We make service robots and sell them through dealers to restaurants and cafés. Our customers are short of hands for carrying dishes. They want a self-driving serving robot with three open trays: staff load it in the kitchen, choose a table on a screen, and guests or waiters unload it.

It works indoors on tile and wood, among chairs, children and trailing bags. Tables get moved, and people often stand close around it. Floors near the kitchen are sometimes wet, and drinks get spilled on the robot. Crockery must stay put when it brakes. Surfaces under food must be washable.

An emergency stop must work even if the software hangs. Staff must be able to push a switched-off robot by hand. A dealer must be able to change the battery or a worn wheel on site.

| Need | Target or limit |
|---|---|
| Payload | 40 kg in all, 13.3 kg a tray |
| Usable area of each tray | at least 400 × 340 mm |
| Clear height over the lower two trays | at least 170 mm |
| Top tray's surface | 700 to 900 mm above the floor |
| Overall size | at most 600 wide, 600 long, 1,500 mm high |
| Turning on the spot | within a 700 mm circle |
| Empty mass | at most 65 kg |
| Speed | 1.2 m/s |
| Stop from full speed, loaded, level floor | within 0.6 m, dry or wet |
| Ramp, loaded | 5° |
| Door strip, loaded | 8 mm high |
| Running time | 15 h a charge, recharged in 6 h |
| Spill on the robot | 250 ml, none on the electrics |
| Volume | 1,000 a year |

**Design reasoning**

**What the floor asks of the wheels**

I allow 55 kg for the robot, so 95 kg loaded. Two cases size the drive, and a third the mats:

- Stopping from 1.2 m/s at 1.5 m/s² takes 0.8 s and 0.48 m. It needs 95 × 1.5 = 142 N.
- A 5° ramp needs 95 × 9.81 × sin 5° = 81 N, plus about 19 N of rolling resistance.
- The dishes feel 0.15 g, which a grippy mat can hold.

**Turning between chairs**

| Choice | Taken | Rejected, and why |
|---|---|---|
| Driven axle | in the middle, castors at the corners: 624 mm circle | 150 mm further back: the trays' front corners sweep about 880 mm |
| Payload's path | onto four unsprung castors | onto the drive springs: 392 N / 10 N/mm = 39 mm of sink |
| Motors | in the wheel hubs | geared motors inboard: only 54 mm lies between axle block and battery |
| Tray carrier | an arch, one pillar each side | a rear column: 2 × 130 N × 250 mm = 65 N m, against 18 N m on the arch |
| Trays | 3 mm aluminium sheet | flat ABS of that thickness sags about 30 times as much; ribs cost headroom |

Two 165 mm hub wheels stand 380 mm apart. Braking asks 71 N × 0.0825 m = 5.9 N m of each, against 6 rated and 15 peak. Full speed is 139 rpm, so rated torque is 87 W from a 150 W motor. The driver gives 15 A a channel; the motors take 7 A a phase.

**Keeping the drive wheels on the ground**

Six rigid wheels would leave the driven pair hanging at the foot of a ramp. There the floor drops 7.4 mm under the axle, so each wheel slides ±10 mm on two upright posts. Two springs of 2.5 N/mm, squeezed by 31 mm, give 155 N. With the drive unit's own weight, each tyre presses with 190 N. A wet stop in 0.6 m asks just that at a friction of 0.3: 95 × 1.2 / (2 × 0.3) = 190 N. Squeezed by 23 mm, the springs would let it grow to 0.76 m.

At a friction of 0.6 the pair grips with 228 N, or, before friction in the slides, with about 184 N at the ramp's foot, where at most 100 N is needed. The tyre runs 46 mm beside bushes that lie 60 mm apart. They therefore carry 2 × 190 × 46/60 = 291 N, and at a friction of 0.1 the slide holds back 29 N. At the ramp's foot that still leaves (153 − 29) × 2 × 0.6 = 149 N of grip.

Loaded, the castors share 932 − 380 = 552 N. Even if only two carry, each sees 276 N of its 75 kg rating. Empty, they share 540 − 380 = 160 N, so the rear pair may lift in a hard stop. The front castors touch the floor 149 mm ahead of the axle, and the wheels can drop by 10 mm, which ends the nod at 3.8°. With dishes on the top tray only, the castors share 670 − 380 = 290 N, so the rear pair may lift too if the centre of mass lies above 290 × 149 / (68.3 × 1.5) = 422 mm. The dishes then feel up to sin 3.8° = 0.07 g more. The price is that grip does not grow with the payload.

**Trays that are open front and back**

One 50 × 25 × 3 mm aluminium tube is bent into both pillars and the beam. It weighs about 2.3 kg; steel would weigh 6.6. It leans back 9.5°, which puts the beam 139 mm behind the axle and leaves most of the top tray open above.

Each upper tray sits on a shallow channel between two brackets. Payload and tray put 80 N on a bracket, at most 60 mm from its leg: 4.8 N m. At the upper screw holes 42 × 5²/6 = 175 mm³ remain, so the stress is 27 MPa, or (65 + 80) × 60 / 175 = 50 MPa with the whole payload at one side, against a yield of 355. The low tray stands on four posts from the chassis.

**Finding tables that move**

A floor-level map fails when guests surround the robot and furniture shifts. An infrared camera behind the head reads markers on the ceiling instead. A lidar in a front slot sees just over a half-circle, 161 mm up. Of two depth cameras, one looks 15° up for table tops and one 15° down for bags. Nothing looks backward, so the robot turns on the spot rather than reversing. Its docking contacts are at the rear, though: backing onto them, and the sweep of the rear corners in a turn, need a rear sensor that isn't in the model yet.

**Soup above a battery**

The deck's two lids stand over a gutter in the base moulding. Its floor falls 1 in 50 to four hoses that end near the floor. Foam seals each lid on a kerb, and rubber grommets hug the tray posts.

**Stopping without software**

The stop button's first contact goes straight to the driver's quick-stop input and to a timer. The timer cuts the drives after 0.9 s, just longer than the 0.8 s stop. Should the driver itself hang, the robot would run 1.2 × 0.9 = 1.08 m before that cut. The driver's maker must therefore show that the quick stop needs no firmware; otherwise another driver is needed, as an earlier cut leaves only the brake resistor's 90 N, which fades with speed, where the stop needs 142 N. The second contact tells the motion board, which brakes and cuts as well.

With the drive relay open, the motors brake themselves through a 1 ohm resistor: 8.5² × 1 = 72 W at full speed, into a 100 W part. A release switch opens that loop for pushing by hand.

**A working day on one charge**

I estimate a mean of 45 W, with driving 40% of the time. Nine tenths of 25.9 V × 35 Ah is 816 Wh, or 18.1 h. 30 Ah would last 15.5 h, but over 15 h leave only 699 / 15 − 45 = 1.6 W to hold parking brakes open. The battery fills its well, so its cells hold 3.5 Ah instead of 3.

**Pieces and processes**

At 1,000 a year moulds pay for the covers, which need bosses, kerbs and curved faces. Flat and bent metal parts stay with the laser and brake, without dies of their own.

| Pieces | Material | Process, and what it asks |
|---|---|---|
| Base shell, skirt, dark covers, head surround | ABS | moulded; draft, slides only for side openings |
| White covers, neck, head back | PC-ABS, for knocks | moulded; mostly 3 mm walls |
| Main and upper plate, cradle, spring towers | S235 | laser, bent where needed, zinc; 6 and 4 mm plates hold one diameter of M6 and M4 thread |
| Arch feet, tray and head brackets, axle caps | S355 | laser, bent where needed; main bend radius 7.5 mm in 5 mm, and 9 mm in the arch feet's 6 mm |
| Trays, lids, tray supports | aluminium 5052 | laser, bent where needed, powder-coated |
| Arch | aluminium 6063-T6 | bent soft, aged, then drilled |
| Axle blocks | aluminium 6061 | milled; bores and seat in one set-up |
| Guide posts | stainless 303 | turned and ground |
| Spacer and tray posts | free-cutting steel | turned |
| Mats | silicone | compression moulded |
| Gaskets, battery pads | foam | die-cut |
| Windows | acrylic | laser |

Motors, castors, battery, driver, computer, sensors and display are bought.

**Leads, building and service**

Head power and the stop loop climb inside one pillar, data inside the other. The motor leads hang in a slack loop for the wheel's travel.

Assembly runs upward: cradle, castors and drives on the main plate; upper plate, feet, battery and electronics; then shell and skirt, arch, covers, head, lids and trays.

For the battery, take off the low tray and rear lid, unplug the driver, then lift away the cover with the driver on it and unplug the battery. With the same tray and lid off, a wheel needs its leads unplugged at the driver, their tie cut and two cap screws undone. It then drops out through a notch in the cradle.

**Check against the brief**

| Target | Verdict |
|---|---|
| Payload | met in the tray brackets, 50 of 355 MPa; whole robot to be tested |
| Tray area | met: smallest mat 465 × 385 mm |
| Clear height | met: 195 mm at the low tray |
| Top surface | met: 779 mm |
| Size | met: 540 × 510 × 1,320 mm |
| Turning circle | met: 624 mm |
| Mass | 55 kg estimated; to be weighed |
| Speed | met: 139 rpm within motor power |
| Stop | dry: braking takes 0.48 m at a friction of 0.6, so it is met only if the drives respond within 0.12 / 1.2 = 0.1 s, to be tested; wet: missed, as at a friction of 0.3 the 190 N on each tyre use up the whole 0.6 m and leave nothing for friction in the slides; only the tread that the ramp needs, with 2 × 161 × 0.41 = 132 N, stops the robot in 95 × 1.2² / (2 × 132) = 0.52 m, which leaves the drives 0.08 / 1.2 = 0.07 s to respond, to be tested; so is the nod, both empty and with dishes on the top tray only |
| Ramp | dry: met, 100 N needed, 149 N grip at its foot; wet: missed, at a friction of 0.3 only (190 − 37 − 29) × 2 × 0.3 = 74 N at its foot; the tread must reach a friction of 0.41 in the wet, to be tested |
| 8 mm strip | from rest: missed, the front castors need (932 − 380) / 2 × 0.785 = 217 N, and friction in the slides leaves a grip of (190 − 29) × 2 × 0.6 = 193 N; with a run: to be tested; castor wheels of 100 mm must cut the need to (932 − 380) / 2 × 0.65 = 179 N, too close to 193 N to go untested, and the wheels need a base 25 mm higher and somewhat longer, for which the size limits have room |
| Running time | 18.1 h at the estimated 45 W, without the parking brakes; 15 h leave 816 / 15 − 45 = 9.4 W to hold them open; to be tested |
| Recharge | 35 Ah / 8 A = 4.4 h, plus the final taper; to be tested |
| Spill | gutter estimated at 290 ml, plus drains; to be tested |
| Washable surfaces | loose silicone mats lift off the powder-coated trays; both to be tested with kitchen cleaners |
| Crockery, emergency stop, pushing by hand, seeing people and bags, changing battery and wheel on site | to be tested; seeing them behind the robot: missed, needs the rear sensor |
| Volume | processes chosen for 1,000 a year; not costed |

Weak spots of this model:

- There is no parking brake, so a loaded robot switched off on a 5° ramp rolls down it, at an estimated 0.9 m/s. It parks on level floor only. Each drive wheel needs a spring-applied brake of more than 81 × 0.0825 / 2 = 3.3 N m that closes when the drives are cut, with a hand release for pushing; room for it has to be found. The model below doesn't have these brakes yet, nor the rear sensor, the wet-grip tread, the 100 mm castor wheels and the base round them, and all must be in it before release.
- Stopping down a 5° ramp takes about 0.47 m, where 150 N on each tyre would take 0.69 m; friction in the slides can make it 95 × 1.2² / (2 × (193 − 81)) = 0.61 m. At full grip the dishes feel 228 / (95 × 9.81) = 0.24 g instead of 0.15, so the crockery must be tested there too.
- On the map the dealer limits the speed to 0.8 m/s on wet floors and at door strips. At a friction of 0.3, and with friction in the slides, the robot then stops in 0.8² × 95 / (4 × 161 × 0.3) = 0.31 m. An 8 mm strip gets a ramp 100 mm long on each side. Both measures fall short of the brief, so they can only serve in trials before release, until tread and castors are changed, and only if the buyer agrees.
- Taking a 10 mm sill at full speed is estimated to stress the arch feet to 233 MPa, against a yield of 355. This needs a test, with as many crossings as a working life brings. The feet are 6 mm thick because 5 mm would see 280 MPa: a sill bends their upright tongues edgewise, so the stress falls to 280 × 5/6.

design.py (build123d, millimetres) builds the pieces and their assembly, and ends with product, the parts list, where each made piece names the folder of its shop programs. Its other words: bodies: what moves as one, the first standing still; joins: how the copies of a body hold; joints: a tree, each at 0 in the pose drawn; stops: copies that meet at the end of a range; rolls: how it runs on the floor; springs: their two ends; order: each copy with the way it comes from, and how far; show: about six seconds of the product at work; along: threaded on before the wire is fixed; carries: the load of its use; yearly: how many are made in a year; spec: the ratings, loads, sizes and flows of such a product; turn: leaves its place by turning; drives: what moves each axis; tools: tool points with their payload; harnesses: wires and cables with their ends, holds and runs, cut to length. Part 1 of 4:

FILE: design.py
"""Three-tray restaurant serving robot, wide version. x forward, y to its left, z up, from the floor between the drive wheels."""

import math
from functools import cache

from build123d import *


WALL = 3  # large mouldings, except the base shell's sides and the skirt
SEAM = 0.4
DRAFT = math.tan(math.radians(0.7))
FAR = 1500
SIDES = (1, -1)  # left, right
FINE = {4: 4.3, 5: 5.3}  # ISO 273 fine
CLEAR = {3: 3.4, 4: 4.5, 5: 5.5, 6: 6.6}  # ISO 273 medium
WIDE = {3: 3.6, 4: 4.8, 5: 5.8, 6: 7}  # ISO 273 coarse, across bends
CLINCH = {4: (5.4, 7.9, 2), 6: (8.7, 11, 4)}  # self-clinching nuts: hole, body, height
STRONG_BEND = 7.5  # inside radius in S355, 5 thick
PILOT, BOSS_D, WELL_D, WELL_WALL, WELL_FLOOR = 2.3, 6, 7, 1.7, 2  # for tapping screws 2.9

# Base covers: (rear x, front x, half width) at the shell's lower edge and at its top
SHELL_Z, SHELL_TOP, SHELL_WALL = 50, 265.5, 3.6
PLAN_LOW, PLAN_TOP = (-248, 252, 259), (-240, 232, 251.5)
BASE_R, CROWN, CROWN_R = 110, 10, (150, 2500)
SKIRT_Z, SKIRT_TOP, SKIRT_INSET, SKIRT_WALL = 20, 56, 4.2, 2.5
SLOT_Z, SLOT_H, SLOT_END = 161, 26, 132  # lidar slot
EYE_Y, EYE_Z, EYE_W, EYE_H, EYE_R = 54, 232, 94, 28, 6  # the depth cameras' openings
PANE_T, PANE_LAP = 2, 4  # their windows
PANEL_W, PANEL_H, PANEL_X, PANEL_T = 230, 54, -239, 2  # rear panel
PANEL_AXIS_Z, SWITCH_Y, RELEASE_Y, SOCKET_Y, VENT_Y, DOCK_SCREW_Y = 137, -92, 92, -58, 58, 32
LID_T, LID_Z, LID_GAP, LID_EDGES = 3, 263, 0.6, (-50, 70)
TONGUE_Y, BAR_X, BAR_W = 160, 51, 26  # under the low tray both lids run on and meet over a bar
EAR_Y, EAR_W, EAR_R = 10, 14, 3  # there each has an ear for a screw
GUTTER, GUTTER_T, KERB_W, KERB_H, LID_BOSS = 20, 3.5, 2, 3.5, 9  # a gutter lies under every edge of the lids, and a kerb stands round every opening
GUTTER_Z, GUTTER_FALL, DRAIN_AT, SUMP = 251.5, 1 / 50, (110, 234), 9  # its floor falls along x and y to a small flat at each drain
GASKET_W, GASKET_T, GASKET_GAP = 8, 3, 2  # foam on the kerb; it bows the aluminium lids by 0.1 and stays squeezed by 30%
HOSE_D, HOSE_BORE, DRAIN_D, DRAIN_L = 13, 10, 7.4, 14  # four hoses lead from the gutter to the floor
PILLAR_WAY = (-36, 34, 208.5, 247.7)  # the deck's opening under each pillar
DIMPLE_D, DIMPLE_DEPTH = 6, 0.5  # where the shell's sprue is drilled off
BAND_Z, BAND_TOP, BAND_LIP, BAND_TOE, BAND_KNEE = 170, 268.5, 7, -3, 249
BAND_SCREW, BAND_HOLE, BAND_BOSS, BAND_GAP = (-78, 228), 10, 9, 2
BAND_WASHER_D, BAND_WASHER_T = 16, 1.2
TAIL_Y, TAIL_Z, TAIL_SINK = 20, 225, 6.8  # the screws of the bands' rear ends
INSERT_D = {3: 4, 4: 5}  # holes for heat-set inserts

# Arch, in its own frame: u forward, y, s along the leaning pillars
LEAN, MAST_Z = 9.5, 270
MAST = Location((0, 0, MAST_Z), (0, -LEAN, 0))
PILLAR_W, PILLAR_Y, BULGE = 86, 255, 15
PILLAR_T, WHITE_T = 53, 30  # whole pillar and its white part
JOGS, JOG_R = (128, 160, 656, 694), 30
SEAMS = (25, 199, 622, 746)
SHOULDER_Z, SHOULDER_R, SHOULDER_END, SHOULDER_RISE = 1120, 90, 122, math.tan(math.radians(2))
BEAM_TOP = SHOULDER_Z + (PILLAR_Y - SHOULDER_END) * SHOULDER_RISE
COVER_SCREW_U, BOSS_DEPTH = 32.5, 13
COVER_SCREWS_S = (13, 45, 183, 220, 410, 604, 638, 728, 758)
LINER_SCREWS = ((15, 590), (-15, 400), (15, 290))  # u, s
BRIDGE_SCREW_Y = 95
TUBE_W, TUBE_T, TUBE_WALL, TUBE_R = 50, 25, 3, 4  # arch tube
TUBE_Y, TUBE_FOOT, TUBE_TOP, TUBE_BEND = 234.5, -8, 840, 75  # its centre line
TUBE_IN = TUBE_Y - TUBE_T / 2
OUTLET_Y, OUTLET_D = 49, 32  # cable outlets
NUT_PITCH, NUT_HOLE, NUT_HEAD = 30, 7, 1  # M5 rivet nuts
FOOT_T, FOOT_BEND, FOOT_L, FOOT_IN, FOOT_SCREWS_S = 6, 9, 232, 174, (12, 90)  # thicker than the other S355 parts, so bent wider
FOOT_END_H = 28  # its web tapers to the ends, under the gutter
FOOT_H, FOOT_W, FOOT_TOP, FOOT_TIP, FOOT_TIP_W, FOOT_TIP_ANGLE = 42, 52, 100, 20, 36, 15  # the tongue's tip is bent inward and leads the arch on
FOOT_ROOT_R, FOOT_WAY_AT, FOOT_WAY = 25, (5, 32.5), (34, 19)  # the tongue flares into the web on both sides of the cables' way
DOWEL_D, DOWEL_L, DOWEL_PRESS, DOWEL_PITCH = 6, 12, 0.02, 20  # each leg stands on two dowels

# Trays
TRAY, LOW_TRAY = (500, 430), (480, 400)
TRAY_T, TRAY_R, TRAY_RIM, MAT_T = 3, 70, 16, 2
RIM_SLOT = (-150, 30)  # over this length of the robot the side rims' bends are cut away
LOW_Z, TRAY_X = 297, 10
LEVELS = ((516, -37), (774, -80))  # upper trays: underside height, bracket's x
BRACKET_T, BRACKET_Y, BRACKET_HOLES, BRACKET_REACH, BRACKET_NECK = 5, TRAY[1] / 2 + 1, (51.5, 94.5), 48, 80
BRACKET_SCREWS = ((NUT_PITCH / 2, -26), (-NUT_PITCH / 2, -26), (0, -76))  # x, z from its top
BRACKET_SLOT = (10, 5)  # takes up 3 to each side across the arch
TRAY_POST_D, TRAY_POST_THREAD = 12, 10  # under the low tray
SEAL_HOLE, SEAL_BORE = 18, 11  # the grommets that hug these posts in the lids
SUPPORT_W, SUPPORT_L, SUPPORT_H, SUPPORT_T = 230, 360, 18, 2
SCALE_PITCH, RIDGE_PITCH, RIDGE_W, RIDGE_H = 140, 10, 4.4, 0.4  # non-slip arcs on the mats

# Head, in its own frame: y, v up the face, n out of the face
TILT, HEAD_AT = 17, (-62, 0, 1188.5)
HEAD = Location(HEAD_AT, (0, -TILT, 0)) * Plane.YZ.location
HEAD_W, HEAD_H, HEAD_R, HEAD_FLARE, HEAD_DRAFT = 238, 275, 44, 0.25, 0.025
HEAD_SEAM = ((-200, -52), (124, -52, 60), (224, -117))  # v, n
HEAD_REAR = ((-200, -57), (-72, -57, 30), (-50, -62, 30), (128, -62, 60), (224, -119))
PAD_N = -75
GRILLE_AT, GRILLE_L, GRILLE_RADII, GRILLE_SLOT, GRILLE_BAR, GRILLE_RAKE = (40, -27.5), 28, (2.3, 6.9, 11.5, 16.1), 2.6, 2, 15
GLASS_W, GLASS_H, GLASS_R, GLASS_T = 218, 255, 34, 1.5
LCD_W, LCD_H, LCD_T = 149, 229, 6  # 10.1 inch panel
HEAD_SCREWS, HEAD_BOSS_N = [(s * y, v) for y, v in ((98, 108), (92, -116)) for s in SIDES], -16
BACK_SCREWS = [(s * 36, v) for v in (-22, 55) for s in SIDES]
CABLE_WINDOW = (26, 48, 36)  # v, width, height
SPEAKER_Y, SPEAKER_N, SPEAKER_PITCH = 103, -45, 82

# Neck: each facet by three corners (x, y, z) on the left side
HOOD_FACETS = (
    ((-236, 0, 1274), (-236, 31, 1274), (-176, 49, 1275.5)),  # top
    ((-236, 31, 1274), (-243, 42, 1266), (-154, 75, 1258)),  # upper chamfer
    ((-236, 0, 1274), (-236, 31, 1274), (-243, 42, 1266)),  # rear chamfer
    ((-243, 0, 1266), (-243, 42, 1266), (-237, 39, 1219)),  # back
    ((-243, 42, 1266), (-154, 75, 1258), (-135, 75, 1185)),  # cheek
    ((-237, 39, 1219), (-135, 75, 1185), (-226, 34, 1207)),  # lower chamfer
    ((-237, 0, 1219), (-237, 39, 1219), (-224, 36, 1210)),  # overhang
)
THROAT_FACETS = (
    ((-224, 0, 1210), (-224, 36, 1210), (-189, 46, 1117)),  # back
    ((-224, 36, 1210), (-135, 72, 1180), (-120, 78, 1124)),  # side
)
NECK_SCREW = (56, 1145, -140)  # y, z and the seat's x
STOP_AT, STOP_TILT = (-198, 0, 1140.914), math.degrees(math.atan2(35, 93))
STOP_HOLE = 16.2  # IEC 60947-5-1 size D16
NECK_BRACKET_T, SHELF_Z = 5, 1245.5
NECK_BOLTS = [(u, s * 16) for u in (-14, 2) for s in SIDES]
ACCESS_D = 10.5  # passes the head of an M5 screw
MARKER_X, MARKER_PITCH, MARKER_H, LENS_D = -198, 46, 14, 14  # the lens ends 1.5 under the window
COLLAR_D, COLLAR_BORE, COLLAR_L = 20, 13.5, 17  # black foam, stretched onto the lens; the window presses it down 1.5, which shuts the lamps' light out

# Chassis and running gear
MAIN_Z, MAIN_T, POST_L, POST_D, UPPER_T, STANDOFF_L = 100, 6, 99, 16, 4, 40
MAIN_TOP = MAIN_Z + MAIN_T
UPPER_Z = MAIN_TOP + POST_L
UPPER_TOP = UPPER_Z + UPPER_T
LEDGE_Z = UPPER_TOP + STANDOFF_L
DRAIN_Z = GUTTER_Z - GUTTER_T
BAY_L, BAY_Y = 176, (86, 220)  # openings for the wheels
HAND_HOLE, LIDAR_HATCH = (-208, -122, -42, 42, 20), (124, 222, -38, 38, 6)  # to the rear panel's terminals; for the lidar
WHEEL_D, WHEEL_W, TRACK, AXLE_D, AXLE_FLATS, AXLE_L = 165, 45, 380, 17, 15, 63
AXLE_Z = WHEEL_D / 2
CASTOR_X, CASTOR_Y, CASTOR_D, CASTOR_TRAIL, CASTOR_HOLES = (173, -169), 155, 75, 24, (61.5, 51.5)  # as far out as they can swivel in the skirt
CRADLE_Z, CRADLE_T, CRADLE_W, CRADLE_L, FLANGE_END, BOLT_X = 27, 3, 169, 326, 114, 102
WHEEL_WAY_Y, WHEEL_WAY_R = 96, 6  # the cradle's floor is notched this far in, so that cap, axle and leads drop straight out
GUIDE_Y, GUIDE_PITCH, GUIDE_D, GUIDE_PLAY, TRAVEL = 144, 70, 12, 0.06, 10
SPIGOT_D, SPIGOT_L, SPIGOT_PLAY, SPIGOT_CHAMFER = 9, 2.5, 0.03, 0.3  # both ends of a guide post stand in reamed holes
BLOCK_L, BLOCK_W, BLOCK_H, BLOCK_Z, BLOCK_R = 96, 30, 68, 47, 4  # its bushes lie 60 apart, the tyre 46 beside them
BUSH_D, BUSH_FLANGE, BUSH_PRESS, BUSH_CHAMFER = 14, 20, 0.04, 1
SEAT_W, SEAT_DEPTH, NOTCH_W = AXLE_D + 0.2, AXLE_FLATS - 0.5, 50  # the axle's seat lies in the roof of a notch for the cap
NOTCH_H = AXLE_Z + AXLE_FLATS / 2 - SEAT_DEPTH - BLOCK_Z
END_THREAD, END_CHAMFER = 16, 0.5  # blind M6 holes
CAP_L, CAP_T, CAP_PITCH = 48, 8, 31  # its screws are tightened to 6 N m
SPRING_D, SPRING_WIRE, SPRING_L, SPRING_FREE, SPRING_COILS = 26, 2.2, 50, 81, 7  # 2.5 N/mm
TOWER_Z, TOWER_T, TOWER_W = BLOCK_Z + BLOCK_H + SPRING_L, 3, 40
GUIDE_FOOT = CRADLE_Z + CRADLE_T
WASHER_D, WASHER_BORE, WASHER_T = BUSH_FLANGE, 11.6, BLOCK_Z - 1 - TRAVEL - GUIDE_FOOT  # stretched onto its post, it ends the wheel's droop
BATTERY, BATTERY_X, BATTERY_PLAY = (112, 150, 172), -22, 1  # it stands in a well through both plates, and lifts out through the rear hatch
PLUG_NOTCH = (-112, -70, -70, -20, 6)  # the fingers' way to its plug
COVER_X, COVER_W, COVER_T = (-116, 40), 186, 3  # the well's cover
BATTERY_VOLTS = 25.9
PAD, PAD_R, PAD_T, PAD_GAP = (50, 120), 5, 5, 3.5  # foam under and over the battery, squeezed by 30% by the cover's screws
BATTERY_Z = GUIDE_FOOT + PAD_GAP
COVER_TOP = UPPER_TOP + COVER_T
LIDAR_X, LIDAR_LEG, LIDAR_PITCH, SHELF_LEG, SHELF_T, SHELF_BACK = 184, 25, 60, 40, 2, 120
LIDAR_PLATE, LIDAR_PLATE_T = (76, 106), 4
DRIVER_X, DRIVER, COMPUTER_X, COMPUTER = -38, (97, 134, 32), 118, (104, 104, 40)
DEPTH, DEPTH_X, DEPTH_TILT, DEPTH_PITCH = (25, 90, 25), 221, 15, 45  # the left camera looks up at table tops, the right one down at the floor from 0.24 m ahead
DEPTH_FOOT_X, DEPTH_FOOT_W, DEPTH_T = 173, 226, 2  # their bracket
FAN_AT, FAN_S, FAN_T, FAN_PITCH, FAN_BORE, FAN_HUB = (155, -165), 60, 15, 50, 57, 29  # it blows room air from the lidar slot over the electronics
AIR_SLOT, AIR_PITCH = 6, 10
RESISTOR_AT, RESISTOR, RESISTOR_HOLES = (-169, 155), (47.5, 65.5, 26), (37, 35)  # the main plate is the brake resistor's heat sink
RESISTOR_FOOT, RESISTOR_SPAN, RESISTOR_LUG_Z = 3.7, 88, 13

# Circuit boards: middle, size; holes 4 from the edges
BOARD_T, BOARD_R, BOARD_HOLE, BOARD_LEG, BOARD_EDGE = 1.6, 2, 3.2, 10, 4
POWER_AT, POWER_SIZE = (-165, -50), (90, 130)
POWER_PEGS = [(-30.2, 58.4), (-17.6, 58.4), (-14.1, -60.3), (-18.9, -60.3)]  # snap pegs of its Mini-Fit and Micro-Fit headers
MOTION_AT, MOTION_SIZE = (-165, 125), (80, 70)
AMP_AT, AMP_SIZE, AMP_N = (0, 92), (80, 50), -63

# Sockets of the bought units, in each unit's own coordinates: plug, mouth, way out, row of pins
SOCKET_SIZES = {"XT60": (15.5, 8.2), "XT30": (10.2, 5.2), "MR30": (11.7, 5.5), "Micro-Fit 2x4": (12.9, 6.9), "RJ45": (13.5, 13), "USB-A": (12.5, 5), "USB-C": (8.4, 2.6),
                "JST XH 2": (7.3, 5.7), "JST XH 3": (9.8, 5.7), "JST PH 2": (5.8, 4.5), "JST PH 3": (7.8, 4.5), "U.FL": (2, 2)}
X, Y, NX, NY = (1, 0, 0), (0, 1, 0), (-1, 0, 0), (0, -1, 0)
BATTERY_PORTS = {"out": ("XT60", (-BATTERY[0] / 2 - 2, -48, 152), NX, Y)}
DRIVER_PORTS = {
    "supply": ("XT60", (-DRIVER[0] / 2 - 2, 52, 18), NX, Y), "can": ("JST XH 3", (-15, DRIVER[1] / 2 + 2, 18), Y, X), "stop": ("JST PH 2", (-15, -DRIVER[1] / 2 - 2, 18), NY, X),
    **{f"phases {s}": ("MR30", (DRIVER[0] / 2 + 2, s * 25, 18), X, Y) for s in SIDES},
    **{f"sensors {s}": ("Micro-Fit 2x4", (DRIVER[0] / 2 + 2, s * 50, 18), X, Y) for s in SIDES},
}
COMPUTER_PORTS = {
    "supply": ("XT30", (-36, -COMPUTER[1] / 2 - 2, 12), NY, X), "lidar": ("USB-A", (-10, -COMPUTER[1] / 2 - 2, 24), NY, X), "depth -1": ("USB-A", (26, -COMPUTER[1] / 2 - 2, 24), NY, X),
    "serial": ("JST XH 3", (-42, COMPUTER[1] / 2 + 2, 12), Y, X), "marker": ("USB-A", (-22, COMPUTER[1] / 2 + 2, 16), Y, X), "network": ("RJ45", (2, COMPUTER[1] / 2 + 2, 16), Y, X),
    "depth 1": ("USB-A", (26, COMPUTER[1] / 2 + 2, 24), Y, X),
}
LIDAR_PORTS = {"usb": ("USB-C", (-37, 0, 10), NX, Y)}
DEPTH_PORTS = {"usb": ("USB-C", (12, -47, 0), NY, (0, 0, 1))}
MARKER_PORTS = {"usb": ("USB-C", (10, 0, -2), (0, 0, -1), Y)}
DISPLAY_PORTS = {"network": ("RJ45", (8, -38, -18), Y, X), "supply": ("JST XH 2", (-44, -38, -18), Y, X), "audio": ("JST PH 3", (44, -38, -18), Y, X),
                 **{f"aerial {s}": ("U.FL", (s * 52, -55, -29.5), (0, 0, -1), X) for s in SIDES}}
SWITCH_CUT, SWITCH_PITCH, STOP_TABS, STUD_L = (28.5, 22), 10, (8.8, 13.3), 6
SOCKET_D, SOCKET_L, SOCKET_CIRCLE, SOCKET_TAILS = 20, 13, 11, 13.5  # GX20 charging socket
SOCKET_PINS = [(SOCKET_CIRCLE / 2 * math.cos(a), SOCKET_CIRCLE / 2 * math.sin(a)) for a in map(math.radians, (150, 30, 270))]  # plus, minus, pilot


def paired(*spots):
    """Each (x, y), left and right."""
    return [(x, s * y) for x, y in spots for s in SIDES]


def cornered(x, y, at=(0, 0)):
    """Four spots, x and y to each side of a middle."""
    return [(at[0] + i * x, at[1] + j * y) for i in SIDES for j in SIDES]


def board_holes(size, at=(0, 0)):
    return cornered(size[0] / 2 - BOARD_EDGE, size[1] / 2 - BOARD_EDGE, at)


# Hole patterns (x, y)
CASTORS = paired(*[(x, CASTOR_Y) for x in CASTOR_X])
CASTOR_BOLTS = [p for at in CASTORS for p in cornered(CASTOR_HOLES[0] / 2, CASTOR_HOLES[1] / 2, at)]
CRADLE_BOLTS = cornered(BOLT_X, 45) + cornered(BOLT_X, 100)
TOWER_HOLES = cornered(BOLT_X, 10)
TOWER_BOLTS = [(x, y + s * GUIDE_Y) for s in SIDES for x, y in TOWER_HOLES]
COVER_BOLTS = paired((15, 86), (-95, 86))
FOOT_ROW = 192
POSTS = cornered(BOLT_X, FOOT_ROW) + paired((-150, 75))
FOOT_BOLTS = cornered(45, FOOT_ROW)
SKIRT_BOSSES = paired((211, 66), (-185, 55), (0, 233))
LIDAR_LEGS = cornered(LIDAR_PITCH / 2, LIDAR_PITCH / 2, (LIDAR_X, 0))
LIDAR_BOLTS = cornered(LIDAR_PITCH / 2, 46, (LIDAR_X, 0))
TRAY_POSTS = paired((110, 150), (-100, 150))
GUIDES = [(k * GUIDE_PITCH / 2, s * GUIDE_Y) for s in SIDES for k in SIDES]
CAP_BOLTS = [(k * CAP_PITCH / 2, s * GUIDE_Y) for s in SIDES for k in SIDES]
SHELF_LEGS = paired((140, 212), (205, 100))
PANEL_BOLTS = paired((-222, 40), (-222, 100))
FRONT_LID_SCREWS = paired((80, 166), (213.5, 135)) + [(BAR_X, EAR_Y)]
REAR_LID_SCREWS = paired((40, 150), (-60, 166), (-221, 140)) + [(BAR_X, -EAR_Y)]
LID_SCREWS = FRONT_LID_SCREWS + REAR_LID_SCREWS
DRAINS = cornered(*DRAIN_AT)
RESISTOR_BOLTS = cornered(RESISTOR_HOLES[0] / 2, RESISTOR_HOLES[1] / 2, RESISTOR_AT)
FAN_BOLTS = cornered(FAN_PITCH / 2, FAN_PITCH / 2, FAN_AT)
DRIVER_BOLTS = cornered(30, DRIVER[1] / 2 + 6, (DRIVER_X, 0))
COMPUTER_BOLTS = cornered(46, COMPUTER[1] / 2 + 6, (COMPUTER_X, 0))
DEPTH_BOLTS = [(DEPTH_FOOT_X + 5.5, y) for y in (106, 0, -106)]
BOARD_LEGS = board_holes(POWER_SIZE, POWER_AT) + board_holes(MOTION_SIZE, MOTION_AT)
GROMMETS, GROMMET_HOLE = paired((48, 96)) + [(108, -122), (-142, -192), (-188, 63)], 25
TIE_BRIDGES = {"battery": (-138, -140, 90), "link": (-160, 56, 90), "panel": (-187, 18, 90), "brake": (-182, 102, 90), "computer 1": (-110, -136, 0), "computer 2": (10, -136, 0), "head 1": (-110, -163, 0),
               "head 2": (-42, -163, 0), "can": (-85, 104, 0), "stop": (-85, -104, 0), "serial 1": (-85, 128, 0), "serial 2": (5, 118, 0), "data": (62, 132, 0)}  # x, y, heading
TIE_SLOT = (10, 4)

UP, DOWN = (Align.CENTER, Align.CENTER, Align.MIN), (Align.CENTER, Align.CENTER, Align.MAX)


# ---------------------------------------------------------------- drawing aids


def outline(corners):
    """A face through corners (x, y) or (x, y, radius)."""
    spots, runs = [Vector(c[0], c[1]) for c in corners], []
    for k, (corner, here) in enumerate(zip(corners, spots)):
        if len(corner) == 2:
            runs.append([here])
            continue
        a, b = (spots[k - 1] - here).normalized(), (spots[(k + 1) % len(spots)] - here).normalized()
        half, r = math.acos(a.dot(b)) / 2, corner[2]
        runs.append([here + a * (r / math.tan(half)), here + (a + b).normalized() * (r / math.sin(half) - r), here + b * (r / math.tan(half))])
    edges = []
    for run, after in zip(runs, runs[1:] + runs[:1]):
        if len(run) == 3:
            edges.append(Edge.make_three_point_arc(*run))
        if (after[0] - run[-1]).length > 1e-6:
            edges.append(Edge.make_line(run[-1], after[0]))
    face = Face(Wire(edges))
    return face if face.normal_at().Z > 0 else -face


def bent(points, t, r):
    """Section of a bent sheet: one face runs through the points, the thickness lies to their left, inside radius r."""
    spots = [Vector(*p) for p in points]
    ways = [(b - a).normalized() for a, b in zip(spots, spots[1:])]
    near, far = [], []
    for here, a, b in zip(spots, ways[:1] + ways, ways + ways[-1:]):
        there = here + Vector(-a.Y - b.Y, a.X + b.X) * (t / (1 + a.dot(b)))
        turn = a.cross(b).Z
        radii = ((), ()) if abs(turn) < 1e-9 else ((r + t,), (r,)) if turn > 0 else ((r,), (r + t,))
        near.append((here.X, here.Y, *radii[0]))
        far.append((there.X, there.Y, *radii[1]))
    return outline(near + far[::-1])


def prism(plane, corners, start, end):
    """An outline on a plane, drawn out along its normal."""
    return Solid.extrude(plane.offset(start) * outline(corners), plane.z_dir * (end - start))


def ruled(*levels):
    """A drafted body through outlines: (height, corners) for each."""
    return Solid.make_loft([(Plane.XY.offset(z) * outline(corners)).outer_wire() for z, corners in levels], ruled=True)


def oblong(x0, x1, y0, y1, r):
    return [(x0, y0, r), (x1, y0, r), (x1, y1, r), (x0, y1, r)]


def block(x=(-FAR, FAR), y=(-FAR, FAR), z=(-FAR, FAR)):
    return Solid.make_box(x[1] - x[0], y[1] - y[0], z[1] - z[0], Plane((x[0], y[0], z[0])))


def peg(at, along, d, length, draft=0.0):
    """A round boss or hole, d across at its start, that widens by the draft."""
    plane = Plane(at, z_dir=along)
    return Solid.make_cone(d / 2, d / 2 + draft * length, length, plane) if draft else Solid.make_cylinder(d / 2, length, plane)


def pilot(at, along, depth, d=PILOT):
    """A cored hole for a tapping screw; it narrows toward its floor."""
    return peg(at, along, d + 0.1, depth, -0.8 * DRAFT)


def toward(at, along):
    """The place of a part whose z points along."""
    return Plane(at, z_dir=along).location


def spot(frame, *p):
    """A point of a frame, in the robot's coordinates."""
    return tuple((frame * Location(p)).position)


def way(frame, *d):
    """A direction of a frame, in the robot's coordinates."""
    return tuple(Vector(spot(frame, *d)) - frame.position)


def holes(spots, d):
    """Through holes along z in the part being built."""
    with Locations(*spots):
        Cylinder(d / 2, 2 * FAR, mode=Mode.SUBTRACT)


# ---------------------------------------------------------------- base covers


def base_plan(z, inset=0.0):
    """Corners of the base's outline at a height: three at the front, three at the rear."""
    f = (z - SHELL_Z) / (SHELL_TOP - SHELL_Z)
    rear, front, half = (a + (b - a) * f for a, b in zip(PLAN_LOW, PLAN_TOP))
    rear, front, half, r = rear + inset, front - inset, half - inset, BASE_R - inset
    nose = [(front - CROWN, -half, r), (front, 0, CROWN_R[1] - inset), (front - CROWN, half, r)]
    tail = [(rear + CROWN, half, r), (rear, 0, CROWN_R[0] - inset), (rear + CROWN, -half, r)]
    return nose + tail


def base_body(inset, z0, z1):
    return ruled((z0, base_plan(z0, inset)), (z1, base_plan(z1, inset)))


def lid_plans(inset):
    """Outlines of the front and the rear lid, each with its tongue, drawn in from the wall of their seat."""
    corners, plans = base_plan(SHELL_TOP, WALL + inset), []
    for k, edge, end in zip(SIDES, LID_EDGES[::-1], (corners[:3], corners[3:])):
        x, y = edge + k * inset, k * (TONGUE_Y - inset)
        step = [(x, end[2][1], 4), (x, y, 4), (BAR_X + k * max(inset - GUTTER - KERB_W + BAR_W / 2, LID_GAP / 2), y, 4)]
        plans.append(end + step + [(a, -b, r) for a, b, r in step[::-1]])
    return plans


def seat_plan(inset):
    """The one seat in which both lids lie."""
    front, rear = lid_plans(inset)
    return front[:5] + rear[-2:] + rear[:5] + front[-2:]


def pillar_way(side, grow):
    x0, x1, y0, y1 = PILLAR_WAY
    return oblong(x0 - grow, x1 + grow, side * (y0 - grow), side * y1, 1 + grow / 2)


def gutter_floor(x, y):
    """The height of the gutter's floor."""
    return GUTTER_Z + GUTTER_FALL * max(abs(abs(x) - DRAIN_AT[0]) + abs(abs(y) - DRAIN_AT[1]) - SUMP, 0)


@cache
def over_gutter(depth):
    """All that lies above the gutter's floor, and down to a depth under it: a shallow funnel round each drain."""
    x, y = DRAIN_AT
    with BuildPart() as funnels:
        add(block((0, FAR), (0, FAR), (GUTTER_Z - depth, FAR)))
        for a, b in cornered(1, 1):
            split(bisect_by=Plane((x + a * SUMP, y, GUTTER_Z - depth), z_dir=(-a * GUTTER_FALL, -b * GUTTER_FALL, 1)))
        mirror(about=Plane.XZ)
        mirror(about=Plane.YZ)
    return funnels.part


def shell_room():
    return base_body(SHELL_WALL, SHELL_Z - 1, SHELL_TOP) - over_gutter(GUTTER_T)


def kerbs():
    """Round the two hatches, and round three sides of each pillar's way."""
    hatches = [ruled((GUTTER_Z - 1, a), (LID_Z - GASKET_GAP, b)) & over_gutter(0.5) for a, b in zip(lid_plans(GUTTER - 0.2), lid_plans(GUTTER))]
    return hatches + [ruled((SHELL_TOP - 0.5, pillar_way(s, KERB_W)), (SHELL_TOP + KERB_H, pillar_way(s, KERB_W - 0.1))) for s in SIDES]


def deck_openings():
    """The service hatches, and the ways for the pillars."""
    hatches = [ruled((DRAIN_Z - 0.5, a), (SHELL_TOP, b)) for a, b in zip(lid_plans(GUTTER + KERB_W + 0.1), lid_plans(GUTTER + KERB_W - 0.15))]
    return hatches + [ruled((SHELL_TOP - WALL - 0.5, pillar_way(s, 0)), (SHELL_TOP + KERB_H + 1, pillar_way(s, 0.15))) for s in SIDES]


def pane(side):
    """The place of a camera's window: z points out of the shell's front, whose crown it touches."""
    lean, turn = math.atan2(PLAN_LOW[1] - PLAN_TOP[1], SHELL_TOP - SHELL_Z), math.asin(side * EYE_Y / CROWN_R[1])
    nose = outline(base_plan(EYE_Z)).bounding_box().max.X - CROWN_R[1] * (1 - math.cos(turn))
    return Plane((nose, side * EYE_Y, EYE_Z), x_dir=(-math.sin(turn), math.cos(turn), 0), z_dir=(math.cos(turn), math.sin(turn), math.tan(lean))).offset(-PANE_T).location


def eye(side):
    """A camera's opening, and the rebate for its window."""
    def through(lap):
        return Plane.YZ * ruled(*[(x, oblong(side * EYE_Y - EYE_W / 2 - g, side * EYE_Y + EYE_W / 2 + g, EYE_Z - EYE_H / 2 - g, EYE_Z + EYE_H / 2 + g, EYE_R + g)) for x, g in ((225, lap), (245, lap + 0.5))])
    return through(0) + (through(PANE_LAP + 0.2) & (pane(side) * block(z=(0, 50))))


def front_openings():
    """The lidar slot with its round ends, and the depth cameras' openings."""
    flare = 150 * DRAFT
    slot = [(SLOT_END, SLOT_Z - SLOT_H / 2, 12), (SLOT_END + 150, SLOT_Z - SLOT_H / 2 - flare), (SLOT_END + 150, SLOT_Z + SLOT_H / 2 + flare), (SLOT_END, SLOT_Z + SLOT_H / 2, 12)]
    return [prism(Plane.XZ, slot, -270, 270), *[eye(s) for s in SIDES]]


def rear_opening():
    window = [(x, oblong(-PANEL_W / 2 - g, PANEL_W / 2 + g, MAIN_TOP - g, MAIN_TOP + PANEL_H + g, 2)) for x, g in ((-254, 1.5), (-234, 1))]
    return Plane.YZ * ruled(*window)


def deck_coring():
    """The deck round each pillar is cored to an even wall."""
    depth = SHELL_TOP - WALL - DRAIN_Z + 1
    with BuildPart() as coring:
        with BuildSketch(Plane.XY.offset(DRAIN_Z - 1)):
            add(outline(oblong(LID_EDGES[0] + WALL, LID_EDGES[1] - WALL, TONGUE_Y + WALL, 248, 2)))
        extrude(amount=depth, taper=2)
        mirror(about=Plane.XZ)
    return coring.part


def band_tail(side, inset):
    """Where a band's rear screw passes the base's outline; z points square out of the wall."""
    a, b, c = (Vector(*base_plan(z, inset)[k][:2], z) for k, z in ((4, TAIL_Z), (4 - side, TAIL_Z), (4, SHELL_TOP)))
    normal = (c - a).cross(b - a).normalized() * side
    return toward(Axis((PLAN_TOP[0], side * TAIL_Y, TAIL_Z), normal).intersect(Plane(a, z_dir=normal)), normal)


def make_base_shell(drilled=True):
    with BuildPart() as shell:
        add(base_body(0, SHELL_Z, SHELL_TOP))
        add(shell_room(), mode=Mode.SUBTRACT)
        add(ruled((GUTTER_Z - 1, seat_plan(0)), (SHELL_TOP + 1, seat_plan(-0.2))) & over_gutter(0), mode=Mode.SUBTRACT)
        add(kerbs())
        for x, y in LID_SCREWS:  # each boss reaches up to the lid and down to its standoff
            add(peg((x, y, LID_Z), (0, 0, -1), LID_BOSS, LID_Z - gutter_floor(x, y) + 1, 2 * DRAFT))
            add(peg((x, y, LEDGE_Z), (0, 0, 1), LID_BOSS, gutter_floor(x, y) - LEDGE_Z - 2, 2 * DRAFT))
        add([peg((x, y, DRAIN_Z - DRAIN_L), (0, 0, 1), HOSE_BORE + 0.6, DRAIN_L + 1, DRAFT) for x, y in DRAINS])
        add([peg((x, y, DRAIN_Z), (0, 0, -1), DRAIN_D, DRAIN_L, DRAFT) for x, y in DRAINS], mode=Mode.SUBTRACT)
        for opening in [deck_coring(), *deck_openings(), *front_openings(), rear_opening()]:
            add(opening, mode=Mode.SUBTRACT)
        holes(DRAINS, DRAIN_D)
        holes(LID_SCREWS, WIDE[4])
        if drilled:  # the sprue's dimple, and holes for the bands' bosses and the inserts of their rear screws
            with Locations((BAR_X, 0, gutter_floor(BAR_X, 0) - DIMPLE_DEPTH)):
                Cylinder(DIMPLE_D / 2, 2 * DIMPLE_DEPTH, align=UP, mode=Mode.SUBTRACT)
                Cone(0, DIMPLE_D / 2, 0.3 * DIMPLE_D, align=DOWN, mode=Mode.SUBTRACT)
            add(peg((BAND_SCREW[0], -300, BAND_SCREW[1]), (0, 1, 0), BAND_HOLE, 600), mode=Mode.SUBTRACT)
            add([band_tail(s, 0) * peg((0, 0, 1), (0, 0, -1), INSERT_D[3], SHELL_WALL + 2) for s in SIDES], mode=Mode.SUBTRACT)
    return shell.part


def skirt_body(inset, z0, z1):
    return ruled(*[(z, base_plan(SKIRT_TOP, SKIRT_INSET + inset + (SKIRT_TOP - z) * 2 * DRAFT)) for z in (z0, z1)])


def skirt_wells():
    return [peg((x, y, MAIN_Z - WALL), (0, 0, -1), 11, MAIN_Z - SKIRT_Z, 2 * DRAFT) for x, y in SKIRT_BOSSES]


def make_skirt():
    with BuildPart() as skirt:
        add(skirt_body(0, SKIRT_Z, SKIRT_TOP))
        add(skirt_body(SKIRT_WALL, SKIRT_Z + WALL, SKIRT_TOP + 1), mode=Mode.SUBTRACT)
        with BuildSketch(Plane.XY.offset(SKIRT_Z)):  # the floor is open under wheels and castors
            with Locations(*paired((sum(CASTOR_X) / 2, CASTOR_Y))):
                SlotCenterToCenter(CASTOR_X[0] - CASTOR_X[1], CASTOR_D + 2 * CASTOR_TRAIL + 2)
        extrude(amount=WALL, mode=Mode.SUBTRACT)
        add([peg((x, y, MAIN_Z), (0, 0, -1), 11 + 2 * SKIRT_WALL, MAIN_Z - SKIRT_Z - 1, 2 * DRAFT) for x, y in SKIRT_BOSSES])
        add(skirt_wells(), mode=Mode.SUBTRACT)
        holes(SKIRT_BOSSES, 5.2)
        holes(DRAINS, HOSE_D + 5)
    return skirt.part


def make_lid(k, screws):
    with BuildPart() as lid:
        with BuildSketch():
            add(outline(lid_plans(LID_GAP)[k]))
            with Locations((BAR_X, SIDES[k] * EAR_Y)):
                RectangleRounded(EAR_W - LID_GAP, EAR_W - LID_GAP, EAR_R)
            with Locations((BAR_X, -SIDES[k] * EAR_Y)):  # room for the other lid's ear
                RectangleRounded(EAR_W + LID_GAP, EAR_W + LID_GAP, EAR_R, mode=Mode.SUBTRACT)
        extrude(amount=LID_T)
        holes(screws, WIDE[4])
        holes(TRAY_POSTS, SEAL_HOLE)
    return lid.part


def make_front_lid():
    return make_lid(0, FRONT_LID_SCREWS)


def make_rear_lid():
    return make_lid(1, REAR_LID_SCREWS)


def gasket_plans(k):
    """Outer and inner edge of a lid's gasket, which lies over the middle of the kerb."""
    return [lid_plans(GUTTER + (KERB_W - s * GASKET_W) / 2)[k] for s in SIDES]


def make_gasket(k):
    outer, inner = gasket_plans(k)
    with BuildPart() as gasket:
        with BuildSketch():
            add(outline(outer))
            add(outline(inner), mode=Mode.SUBTRACT)
        extrude(amount=GASKET_T)
    return gasket.part


def make_front_gasket():
    return make_gasket(0)


def make_rear_gasket():
    return make_gasket(1)


def make_camera_window():
    with BuildPart() as window:
        with BuildSketch():
            RectangleRounded(EYE_W + 2 * PANE_LAP, EYE_H + 2 * PANE_LAP, EYE_R + PANE_LAP)
        extrude(amount=PANE_T)
    return window.part


# ---------------------------------------------------------------- arch covers (the left side, in the arch's frame)


def pillar_face(s):
    """y of the white face, on the straights."""
    return PILLAR_Y + BULGE * (JOGS[1] < s < JOGS[2])


@cache
def arch_body(depth):
    """All that lies more than depth inside the arch's white face."""
    y, top = PILLAR_Y - depth, SHOULDER_Z - depth
    with BuildPart() as body:
        with BuildSketch(Plane.YZ):
            add(outline([(0, -150), (y, -150), *[(y + out, s, JOG_R) for s, out in zip(JOGS, (0, BULGE, BULGE, 0))], (y, 1000), (0, 1000)]))
        extrude(amount=100, both=True)
        shoulder = [(y, 990), (y, top + depth * SHOULDER_RISE, SHOULDER_R - depth), (-5, top + (PILLAR_Y + 5) * SHOULDER_RISE), (-5, FAR), (400, FAR), (400, 990)]
        add(MAST.inverse() * prism(Plane.YZ, shoulder, -400, 400), mode=Mode.SUBTRACT)
    return body.part


def half_width(y, white=True):
    """Half the pillar's width at y: each cover's flanks are drafted away from the seam between white and dark."""
    seam = PILLAR_Y + BULGE - WHITE_T
    return PILLAR_W / 2 + (seam - y) * DRAFT * (1 if white else -1)


def flanks(inset, s0, s1, white=True):
    """The room between a cover's two flanks."""
    side = [(half_width(y, white) - inset, y) for y in (60, 300)]
    return prism(Plane.XY, side + [(-u, y) for u, y in side[::-1]], s0, s1)


def between_seams(s0, s1):
    """A length of the pillar; its ends are drafted like the white flanks."""
    lean = [(y, SEAM / 2 + (y - PILLAR_Y + WHITE_T) * DRAFT) for y in (100, 300)]
    return prism(Plane.YZ, [(y, s0 + d) for y, d in lean] + [(y, s1 - d) for y, d in lean[::-1]], -100, 100)


def cover_screws(s0=-FAR, s1=FAR):
    """Where a white cover's bosses meet the wells of the inner cover."""
    return [(k * COVER_SCREW_U, pillar_face(s) - BOSS_DEPTH, s) for s in COVER_SCREWS_S if s0 < s < s1 for k in SIDES]


@cache
def white_room():
    return arch_body(WALL) & flanks(WALL, -140, 990)


def make_white_cover(s0, s1):
    with BuildPart() as cover:
        add(arch_body(0))
        add(flanks(0, -140, 990), mode=Mode.INTERSECT)
        add(between_seams(s0, s1), mode=Mode.INTERSECT)
        add(block(y=(SHOULDER_END, FAR)), mode=Mode.INTERSECT)
        add(arch_body(WHITE_T - SEAM), mode=Mode.SUBTRACT)
        add(white_room(), mode=Mode.SUBTRACT)
        add([peg(at, (0, 1, 0), BOSS_D, BOSS_DEPTH - 1, DRAFT) for at in cover_screws(s0, s1)])
        add([pilot(at, (0, 1, 0), BOSS_DEPTH - WALL) for at in cover_screws(s0, s1)], mode=Mode.SUBTRACT)
    return cover.part


def make_lower_cover():
    return make_white_cover(SEAMS[0], SEAMS[1])


def make_long_cover():
    return make_white_cover(SEAMS[1], SEAMS[2])


def make_upper_cover():
    return make_white_cover(SEAMS[2], SEAMS[3])


@cache
def make_left_shoulder():
    return make_white_cover(SEAMS[3], 980)


def make_right_shoulder():
    return mirror(make_left_shoulder(), Plane.XZ)


def inner_room():
    return flanks(WALL, -140, 990, white=False) - arch_body(PILLAR_T - WALL)


def tray_nuts():
    """(u, s) of the rivet nuts that carry the tray brackets, three for each tray."""
    return [spot(MAST.inverse(), x + dx, 0, z - SUPPORT_T + dz)[::2] for z, x in LEVELS for dx, dz in BRACKET_SCREWS]


def inner_wells():
    deep = [peg((u, y - WELL_FLOOR, s), (0, -1, 0), WELL_D, PILLAR_T - BOSS_DEPTH, DRAFT) for u, y, s in cover_screws()]
    return deep + [peg((u, TUBE_IN - 2.5, s), (0, -1, 0), WELL_D, 4, DRAFT) for u, s in LINER_SCREWS]


@cache
def make_left_inner_cover():
    with BuildPart() as cover:
        add(arch_body(WHITE_T))
        add(flanks(0, -140, 990, white=False), mode=Mode.INTERSECT)
        above_deck = [(SHOULDER_END, SHELL_TOP + SEAM + 103 * DRAFT), (300, SHELL_TOP + SEAM - 75 * DRAFT), (300, FAR), (SHOULDER_END, FAR)]
        add(MAST.inverse() * prism(Plane.YZ, above_deck, -400, 400), mode=Mode.INTERSECT)
        add(arch_body(PILLAR_T), mode=Mode.SUBTRACT)
        add(inner_room(), mode=Mode.SUBTRACT)
        add([peg(at, (0, -1, 0), WELL_D + 2 * WELL_WALL, PILLAR_T - BOSS_DEPTH - 1, DRAFT) for at in cover_screws()])
        add([peg((u, TUBE_IN, s), (0, -1, 0), 12, 3, DRAFT) for u, s in LINER_SCREWS])
        add(inner_wells(), mode=Mode.SUBTRACT)
        with BuildSketch(Plane.XZ):
            with Locations(*[(u, s) for u, _, s in cover_screws()], *LINER_SCREWS):
                Circle(WIDE[3] / 2)
            with Locations(*tray_nuts()):
                Circle(5.75)
        extrude(amount=-300, mode=Mode.SUBTRACT)
    return cover.part


def make_right_inner_cover():
    return mirror(make_left_inner_cover(), Plane.XZ)


def band_slab(z0, z1):
    """Between two heights at the side of the base; both rise a little toward the middle, for draft."""
    rise = [(y, (PILLAR_Y - y) * DRAFT) for y in (-60, 320)]
    return prism(Plane.YZ, [(y, z0 + d) for y, d in rise] + [(y, z1 + d) for y, d in rise[::-1]], -400, 400)


BAND_OUT = base_plan(BAND_TOP)[2][1] - PILLAR_Y
BAND_SEAT = base_plan(BAND_SCREW[1] + BAND_WASHER_D / 2, SHELL_WALL)[2][1]  # y at which a band's washer meets the shell's inside


def band_room():
    return base_body(BAND_OUT + WALL, BAND_Z - 40, BAND_TOP + 10) & band_slab(0, BAND_TOP - 2.6)


def band_insert_hole():
    return peg((BAND_SCREW[0], BAND_SEAT, BAND_SCREW[1]), (0, 1, 0), INSERT_D[4], 5.5)


@cache
def make_left_band(drilled=True):
    """The pillar's foot, and the band that sweeps from it round to the middle of the back."""
    edge = lambda k, z: k * half_width(PILLAR_Y) / math.cos(math.radians(LEAN)) - (z - MAST_Z) * math.tan(math.radians(LEAN))
    with BuildPart() as band:
        add(base_body(BAND_OUT, BAND_Z - 10, BAND_TOP + 10))
        add(band_slab(BAND_Z, BAND_TOP), mode=Mode.INTERSECT)
        add(band_room(), mode=Mode.SUBTRACT)
        add(prism(Plane.XY, base_plan(SHELL_TOP, BAND_OUT + BAND_LIP), BAND_Z, BAND_TOP + 20), mode=Mode.SUBTRACT)
        side = [(-400, BAND_Z - 0.5), (BAND_TOE, BAND_Z - 0.5, 30), (edge(1, BAND_KNEE), BAND_KNEE, 15), (edge(1, 300), 300), (-400, 300)]
        add(prism(Plane.XZ, side, -300, -BAND_GAP / 2), mode=Mode.INTERSECT)
        foot = MAST * make_white_cover(-20, SEAMS[0])
        add(foot & band_slab(BAND_TOP - 2.4, 400))
        sweep_in = [(edge(-1, BAND_TOP) - 24, BAND_TOP - 1), (edge(-1, BAND_TOP) - 24, BAND_TOP - 0.2), (edge(-1, BAND_TOP) + 0.1, BAND_TOP - 0.2, 14), (edge(-1, 287) + 0.1, 287), (edge(-1, 287) + 2, 287), (edge(-1, BAND_TOP) + 2, BAND_TOP - 1)]
        add(prism(Plane.XZ, sweep_in, -PILLAR_Y, WALL - PILLAR_Y))
        y = PILLAR_Y - WHITE_T + SEAM  # behind that sweep the flank is drafted toward the core
        wedge = [(-half_width(y), y), (-half_width(2 * y - PILLAR_Y), PILLAR_Y - 1), (2 - PILLAR_W / 2, PILLAR_Y - 1), (2 - PILLAR_W / 2, y + 1)]
        add((MAST * prism(Plane.XY, wedge, -20, 20)) & block(z=(BAND_TOP - 1, BAND_TOP + 12)))
        seat = (BAND_SCREW[0], BAND_SEAT, BAND_SCREW[1])  # a boss passes the shell's wall, and a pad round it bears outside
        add(peg(seat, (0, 1, 0), BAND_BOSS, 6, DRAFT))
        add(peg(seat, (0, 1, 0), BAND_WASHER_D, 6, DRAFT) - base_body(0, BAND_Z, BAND_TOP))
        add(band_insert_hole(), mode=Mode.SUBTRACT)
        if drilled:
            with Locations(band_tail(1, BAND_OUT)):
                CounterSinkHole(WIDE[3] / 2, TAIL_SINK / 2, 2 * WALL, 90)  # ISO 10642 M3
    return band.part


def make_right_band():
    return mirror(make_left_band(), Plane.XZ)


def bridge_body(inset, top, reach):
    """The dark underside of the arch between the shoulders, drafted along the pillars."""
    half = half_width(SHOULDER_END, white=False) - inset
    section = [(half - 0.6, 780), (half + 0.6, 880), (-half - 0.6, 880), (0.6 - half, 780)]
    return prism(Plane.XZ, section, -reach, reach) & (MAST.inverse() * block(z=(BEAM_TOP - PILLAR_T + inset, top)))


def bridge_wells():
    return [peg((0, s * BRIDGE_SCREW_Y, TUBE_TOP - TUBE_T / 2 - 2.5), (0, 0, -1), WELL_D, 20, DRAFT) for s in SIDES]


def make_bridge_cover():
    with BuildPart() as cover:
        add(bridge_body(0, BEAM_TOP - WHITE_T, SHOULDER_END - SEAM))
        add(bridge_body(WALL, BEAM_TOP, 200), mode=Mode.SUBTRACT)
        add([peg((0, s * BRIDGE_SCREW_Y, TUBE_TOP - TUBE_T / 2), (0, 0, -1), WELL_D + 2 * WELL_WALL, 13.2, DRAFT) for s in SIDES])
        add(bridge_wells(), mode=Mode.SUBTRACT)
        holes(paired((0, BRIDGE_SCREW_Y)), WIDE[3])
    return cover.part


# ---------------------------------------------------------------- head (in its own frame) and neck


def ahead_of(line, shift=0.0):
    """All that lies in front of a line (v, n) across the head."""
    corners = [(c[0], c[1] + shift, *c[2:]) for c in line]
    return prism(Plane.YZ, corners + [(line[-1][0], 100), (line[0][0], 100)], -200, 200)


def head_plan(n, inset):
    grow = -n * HEAD_DRAFT - inset
    y, low, high, r = HEAD_W / 2 + grow, -HEAD_H / 2 - grow, HEAD_H / 2 - n * HEAD_FLARE - inset, HEAD_R + grow
    return [(-y, low, r), (y, low, r), (y, high, r - n * 0.05), (-y, high, r - n * 0.05)]


def head_room(inset=WALL):
    return ruled((-90, head_plan(-90, inset)), (-WALL - 0.5, head_plan(-WALL - 0.5, inset)))

def grille(side):
    """Four rings of slots, parted by a shallow V of bars at each end."""
    with BuildPart() as slots:
        with BuildSketch(Plane.YZ.offset(side * (HEAD_W / 2 - WALL - 1))):
            with Locations(GRILLE_AT):
                for r in GRILLE_RADII[::-1]:
                    SlotCenterToCenter(GRILLE_L, 2 * r + GRILLE_SLOT)
                    SlotCenterToCenter(GRILLE_L, 2 * r - GRILLE_SLOT, mode=Mode.SUBTRACT)
                with Locations(*[Location((k * GRILLE_L / 2, 0), s * (90 - k * GRILLE_RAKE)) for k in SIDES for s in SIDES]):
                    Rectangle(20, GRILLE_BAR, align=(Align.MIN, Align.CENTER), mode=Mode.SUBTRACT)
        extrude(amount=side * 8)
    return slots.part


def screen_openings():
    seat = oblong(-GLASS_W / 2 - SEAM, GLASS_W / 2 + SEAM, -GLASS_H / 2 - SEAM, GLASS_H / 2 + SEAM, GLASS_R + SEAM)
    return [prism(Plane.XY, seat, -GLASS_T, 1), prism(Plane.XY, oblong(-LCD_W / 2 - 1, LCD_W / 2 + 1, -LCD_H / 2 - 1, LCD_H / 2 + 1, 2), -WALL - 1, 0)]


def make_head_surround():
    with BuildPart() as surround:
        add(ruled((-85, head_plan(-85, 0)), (-1.2, head_plan(-1.2, 0)), (0, head_plan(0, 1))))
        add(ahead_of(HEAD_SEAM), mode=Mode.INTERSECT)
        add(head_room(), mode=Mode.SUBTRACT)
        for opening in screen_openings() + [grille(s) for s in SIDES]:
            add(opening, mode=Mode.SUBTRACT)
        add([peg((y, v, HEAD_BOSS_N), (0, 0, 1), BOSS_D, -HEAD_BOSS_N - WALL, DRAFT) for y, v in HEAD_SCREWS])
        add([pilot((y, v, HEAD_BOSS_N), (0, 0, 1), 12) for y, v in HEAD_SCREWS], mode=Mode.SUBTRACT)
    return surround.part


def head_pad(inset):
    """The raised middle of the head's back, on which neck and bracket bear."""
    return ruled((PAD_N + inset, oblong(-84 + inset / 3, 84 - inset / 3, -41 + inset, 140 - inset, 25)), (-60 + inset, oblong(-112 + inset / 3, 112 - inset / 3, -46 + inset, 148 - inset, 45)))


def back_body(inset):
    """The head's white back, running on forward past the seam."""
    plan = lambda g: [(-120.3 - g, -138.8 - g, 46 + g), (120.3 + g, -138.8 - g, 46 + g), (120.3 + g, 156 + g, 55 + g), (-120.3 - g, 156 + g, 55 + g)]
    return (ruled((-92, plan(-1.2 - inset)), (-42, plan(0.3 - inset))) & ahead_of(HEAD_REAR, inset)) + head_pad(inset)


def back_wells():
    return [peg((y, v, HEAD_BOSS_N - WELL_FLOOR), (0, 0, -1), WELL_D, 65, DRAFT) for y, v in HEAD_SCREWS]


def back_bosses():
    """Seats of the speakers' and the head board's screws."""
    return [(y, v, SPEAKER_N) for y, v in cornered(SPEAKER_Y, SPEAKER_PITCH / 2, (0, GRILLE_AT[0]))] + [(y, v, AMP_N) for y, v in board_holes(AMP_SIZE, AMP_AT)]


def make_head_back():
    with BuildPart() as back:
        add(back_body(0))
        add(ahead_of(HEAD_SEAM, -SEAM), mode=Mode.SUBTRACT)
        add(back_body(WALL), mode=Mode.SUBTRACT)
        inside = back_body(WALL / 2) + block(z=(-50, 0))
        add([peg((y, v, HEAD_BOSS_N), (0, 0, -1), WELL_D + 2 * WELL_WALL, 65, DRAFT) & inside for y, v in HEAD_SCREWS])
        add([peg(at, (0, 0, -1), BOSS_D, 30, DRAFT) & inside for at in back_bosses()])
        add(back_wells() + [pilot(at, (0, 0, -1), 14 if at[2] == SPEAKER_N else 9.5) for at in back_bosses()], mode=Mode.SUBTRACT)
        holes(HEAD_SCREWS, WIDE[3])
        holes(BACK_SCREWS, WIDE[4])
        with BuildSketch(Plane.XY.offset(PAD_N)):
            with Locations((0, CABLE_WINDOW[0])):
                RectangleRounded(*CABLE_WINDOW[1:], 8)
        extrude(amount=WALL, mode=Mode.SUBTRACT)
    return back.part


def facet(corners, inside=(-170, 0, 1235)):
    """The plane through three corners, facing outward."""
    a, b, c = (Vector(p) for p in corners)
    normal = (b - a).cross(c - a).normalized()
    return Plane(a, z_dir=normal if normal.dot(a - Vector(inside)) > 0 else -normal)


def faceted(facets, inset, z0, z1):
    with BuildPart() as body:
        add(block((-300, -60), (-130, 130), (z0, z1)))
        for corners in facets:
            for s in SIDES if corners[0][1] else (1,):
                split(bisect_by=facet([(x, s * y, z) for x, y, z in corners]).offset(-inset), keep=Keep.BOTTOM)
    return body.part


def neck_body(inset, past=0.0):
    """Camera hood, throat, and the top of the arch between the shoulders."""
    low, reach = BEAM_TOP - WHITE_T + SEAM - past, SHOULDER_END - SEAM + past
    rear = lambda z: (inset - half_width(SHOULDER_END)) / math.cos(math.radians(LEAN)) - (z - MAST_Z) * math.tan(math.radians(LEAN))
    top = BEAM_TOP - inset - 45 * DRAFT
    with BuildPart() as body:
        add(prism(Plane.XZ, [(rear(low), low), (-60, low), (-60, top + 128 * DRAFT), (rear(top), top)], -reach, reach))
        add(faceted(THROAT_FACETS, inset, low, 1235))
        add(faceted(HOOD_FACETS, inset, 1140, 1300))
    return body.part


def neck_front():
    """The head's back, as the neck meets it."""
    return HEAD * (block((-300, 300), (-300, 300), (HEAD_REAR[2][1] - SEAM, 200)) + head_pad(-SEAM))


def neck_wells():
    y, z, x = NECK_SCREW
    wells = [peg((x - WELL_FLOOR, s * y, z), (-1, 0, 0), 8.5, 80, DRAFT) for s in SIDES]
    return wells + [Plane.YZ * ruled(*[(at, oblong(s * (y - 4.8 - g), s * (y + 20), z - 9 - g, z + 9 + g, 5)) for at, g in ((-215, 0.6), (-166, 0))]) for s in SIDES]


def marker_notch():
    return prism(Plane.XY, [(-224, -20, 6), (-150, -40), (-150, 40), (-224, 20, 6)], 1262, 1290) & faceted(HOOD_FACETS[:1], 0, 1250, 1300)


STOP = Location(STOP_AT, (0, -90 - STOP_TILT, 0))


def make_neck(drilled=True):
    y, z, x = NECK_SCREW
    with BuildPart() as neck:
        add(neck_body(0))
        add(neck_body(WALL, past=5), mode=Mode.SUBTRACT)
        inside = faceted(THROAT_FACETS, WALL / 2, 1100, 1200)
        for s in SIDES:  # each screw lies in a well behind a pocket in the throat's side
            add(peg((x, s * y, z), (-1, 0, 0), 8.5 + 2 * WELL_WALL, 28, DRAFT) & inside)
            add(Plane.YZ * ruled(*[(at, oblong(s * (y - 7.2 - g), s * (y + 20), z - 11.4 - g, z + 11.4 + g, 7)) for at, g in ((-215, 0.7), (-163.5, 0))]) & inside)
        for hollow in neck_wells() + [neck_front(), marker_notch()]:
            add(hollow, mode=Mode.SUBTRACT)
        add([peg((x, s * y, z), (-1, 0, 0), WIDE[4], 5) for s in SIDES], mode=Mode.SUBTRACT)
        if drilled:
            with Locations(STOP):
                Cylinder(STOP_HOLE / 2, 10, mode=Mode.SUBTRACT)
    return neck.part


def make_marker_window():
    with BuildPart() as window:
        with BuildSketch():
            add(outline([(1, -28, 5), (67, -46, 1), (67, 46, 1), (1, 28, 5)]))
        extrude(amount=2)
    return window.part


def make_lens_collar():
    return make_ring(COLLAR_D, COLLAR_BORE, COLLAR_L)


# ---------------------------------------------------------------- trays


def tray_screws(low):
    """The four screws, from the tray's middle."""
    x, y = LEVELS[0][1] - TRAY_X, BRACKET_Y - BRACKET_REACH
    return TRAY_POSTS if low else paired((x - BRACKET_HOLES[1], y), (x + BRACKET_HOLES[0], y))


def make_tray(low=False):
    length, width = LOW_TRAY if low else TRAY
    with BuildPart() as tray:
        with BuildSketch():
            RectangleRounded(length, width, TRAY_R)
            with GridLocations(length, 0, 2, 1):  # room for the rims' bends, with a relief at each end
                Rectangle(5 * TRAY_T, width - 2 * TRAY_R + 2 * TRAY_T, mode=Mode.SUBTRACT)
            with GridLocations(0, width, 1, 2):
                Rectangle(length - 2 * TRAY_R + 2 * TRAY_T, 5 * TRAY_T, mode=Mode.SUBTRACT)
        extrude(amount=TRAY_T)
        for plane, across, along in ((Plane.XZ, length, width), (Plane.YZ, width, length)):
            with BuildSketch(plane):
                add(bent([(-across / 2, TRAY_RIM), (-across / 2, 0), (across / 2, 0), (across / 2, TRAY_RIM)], TRAY_T, TRAY_T + 1))
            extrude(amount=along / 2 - TRAY_R, both=True)
        fillet(tray.edges().group_by(Axis.Z)[-1].group_by(SortBy.LENGTH)[0], 2)
        with Locations(*paired((sum(RIM_SLOT) / 2 - (0 if low else TRAY_X), width / 2))):
            Box(RIM_SLOT[1] - RIM_SLOT[0], 5 * TRAY_T, 5 * TRAY_T, mode=Mode.SUBTRACT)
        with Locations(*[(x, y, TRAY_T) for x, y in tray_screws(low)]):
            CounterSinkHole(WIDE[4] / 2, 4.5, counter_sink_angle=90)  # ISO 10642 M4
    return tray.part


def make_low_tray():
    return make_tray(low=True)
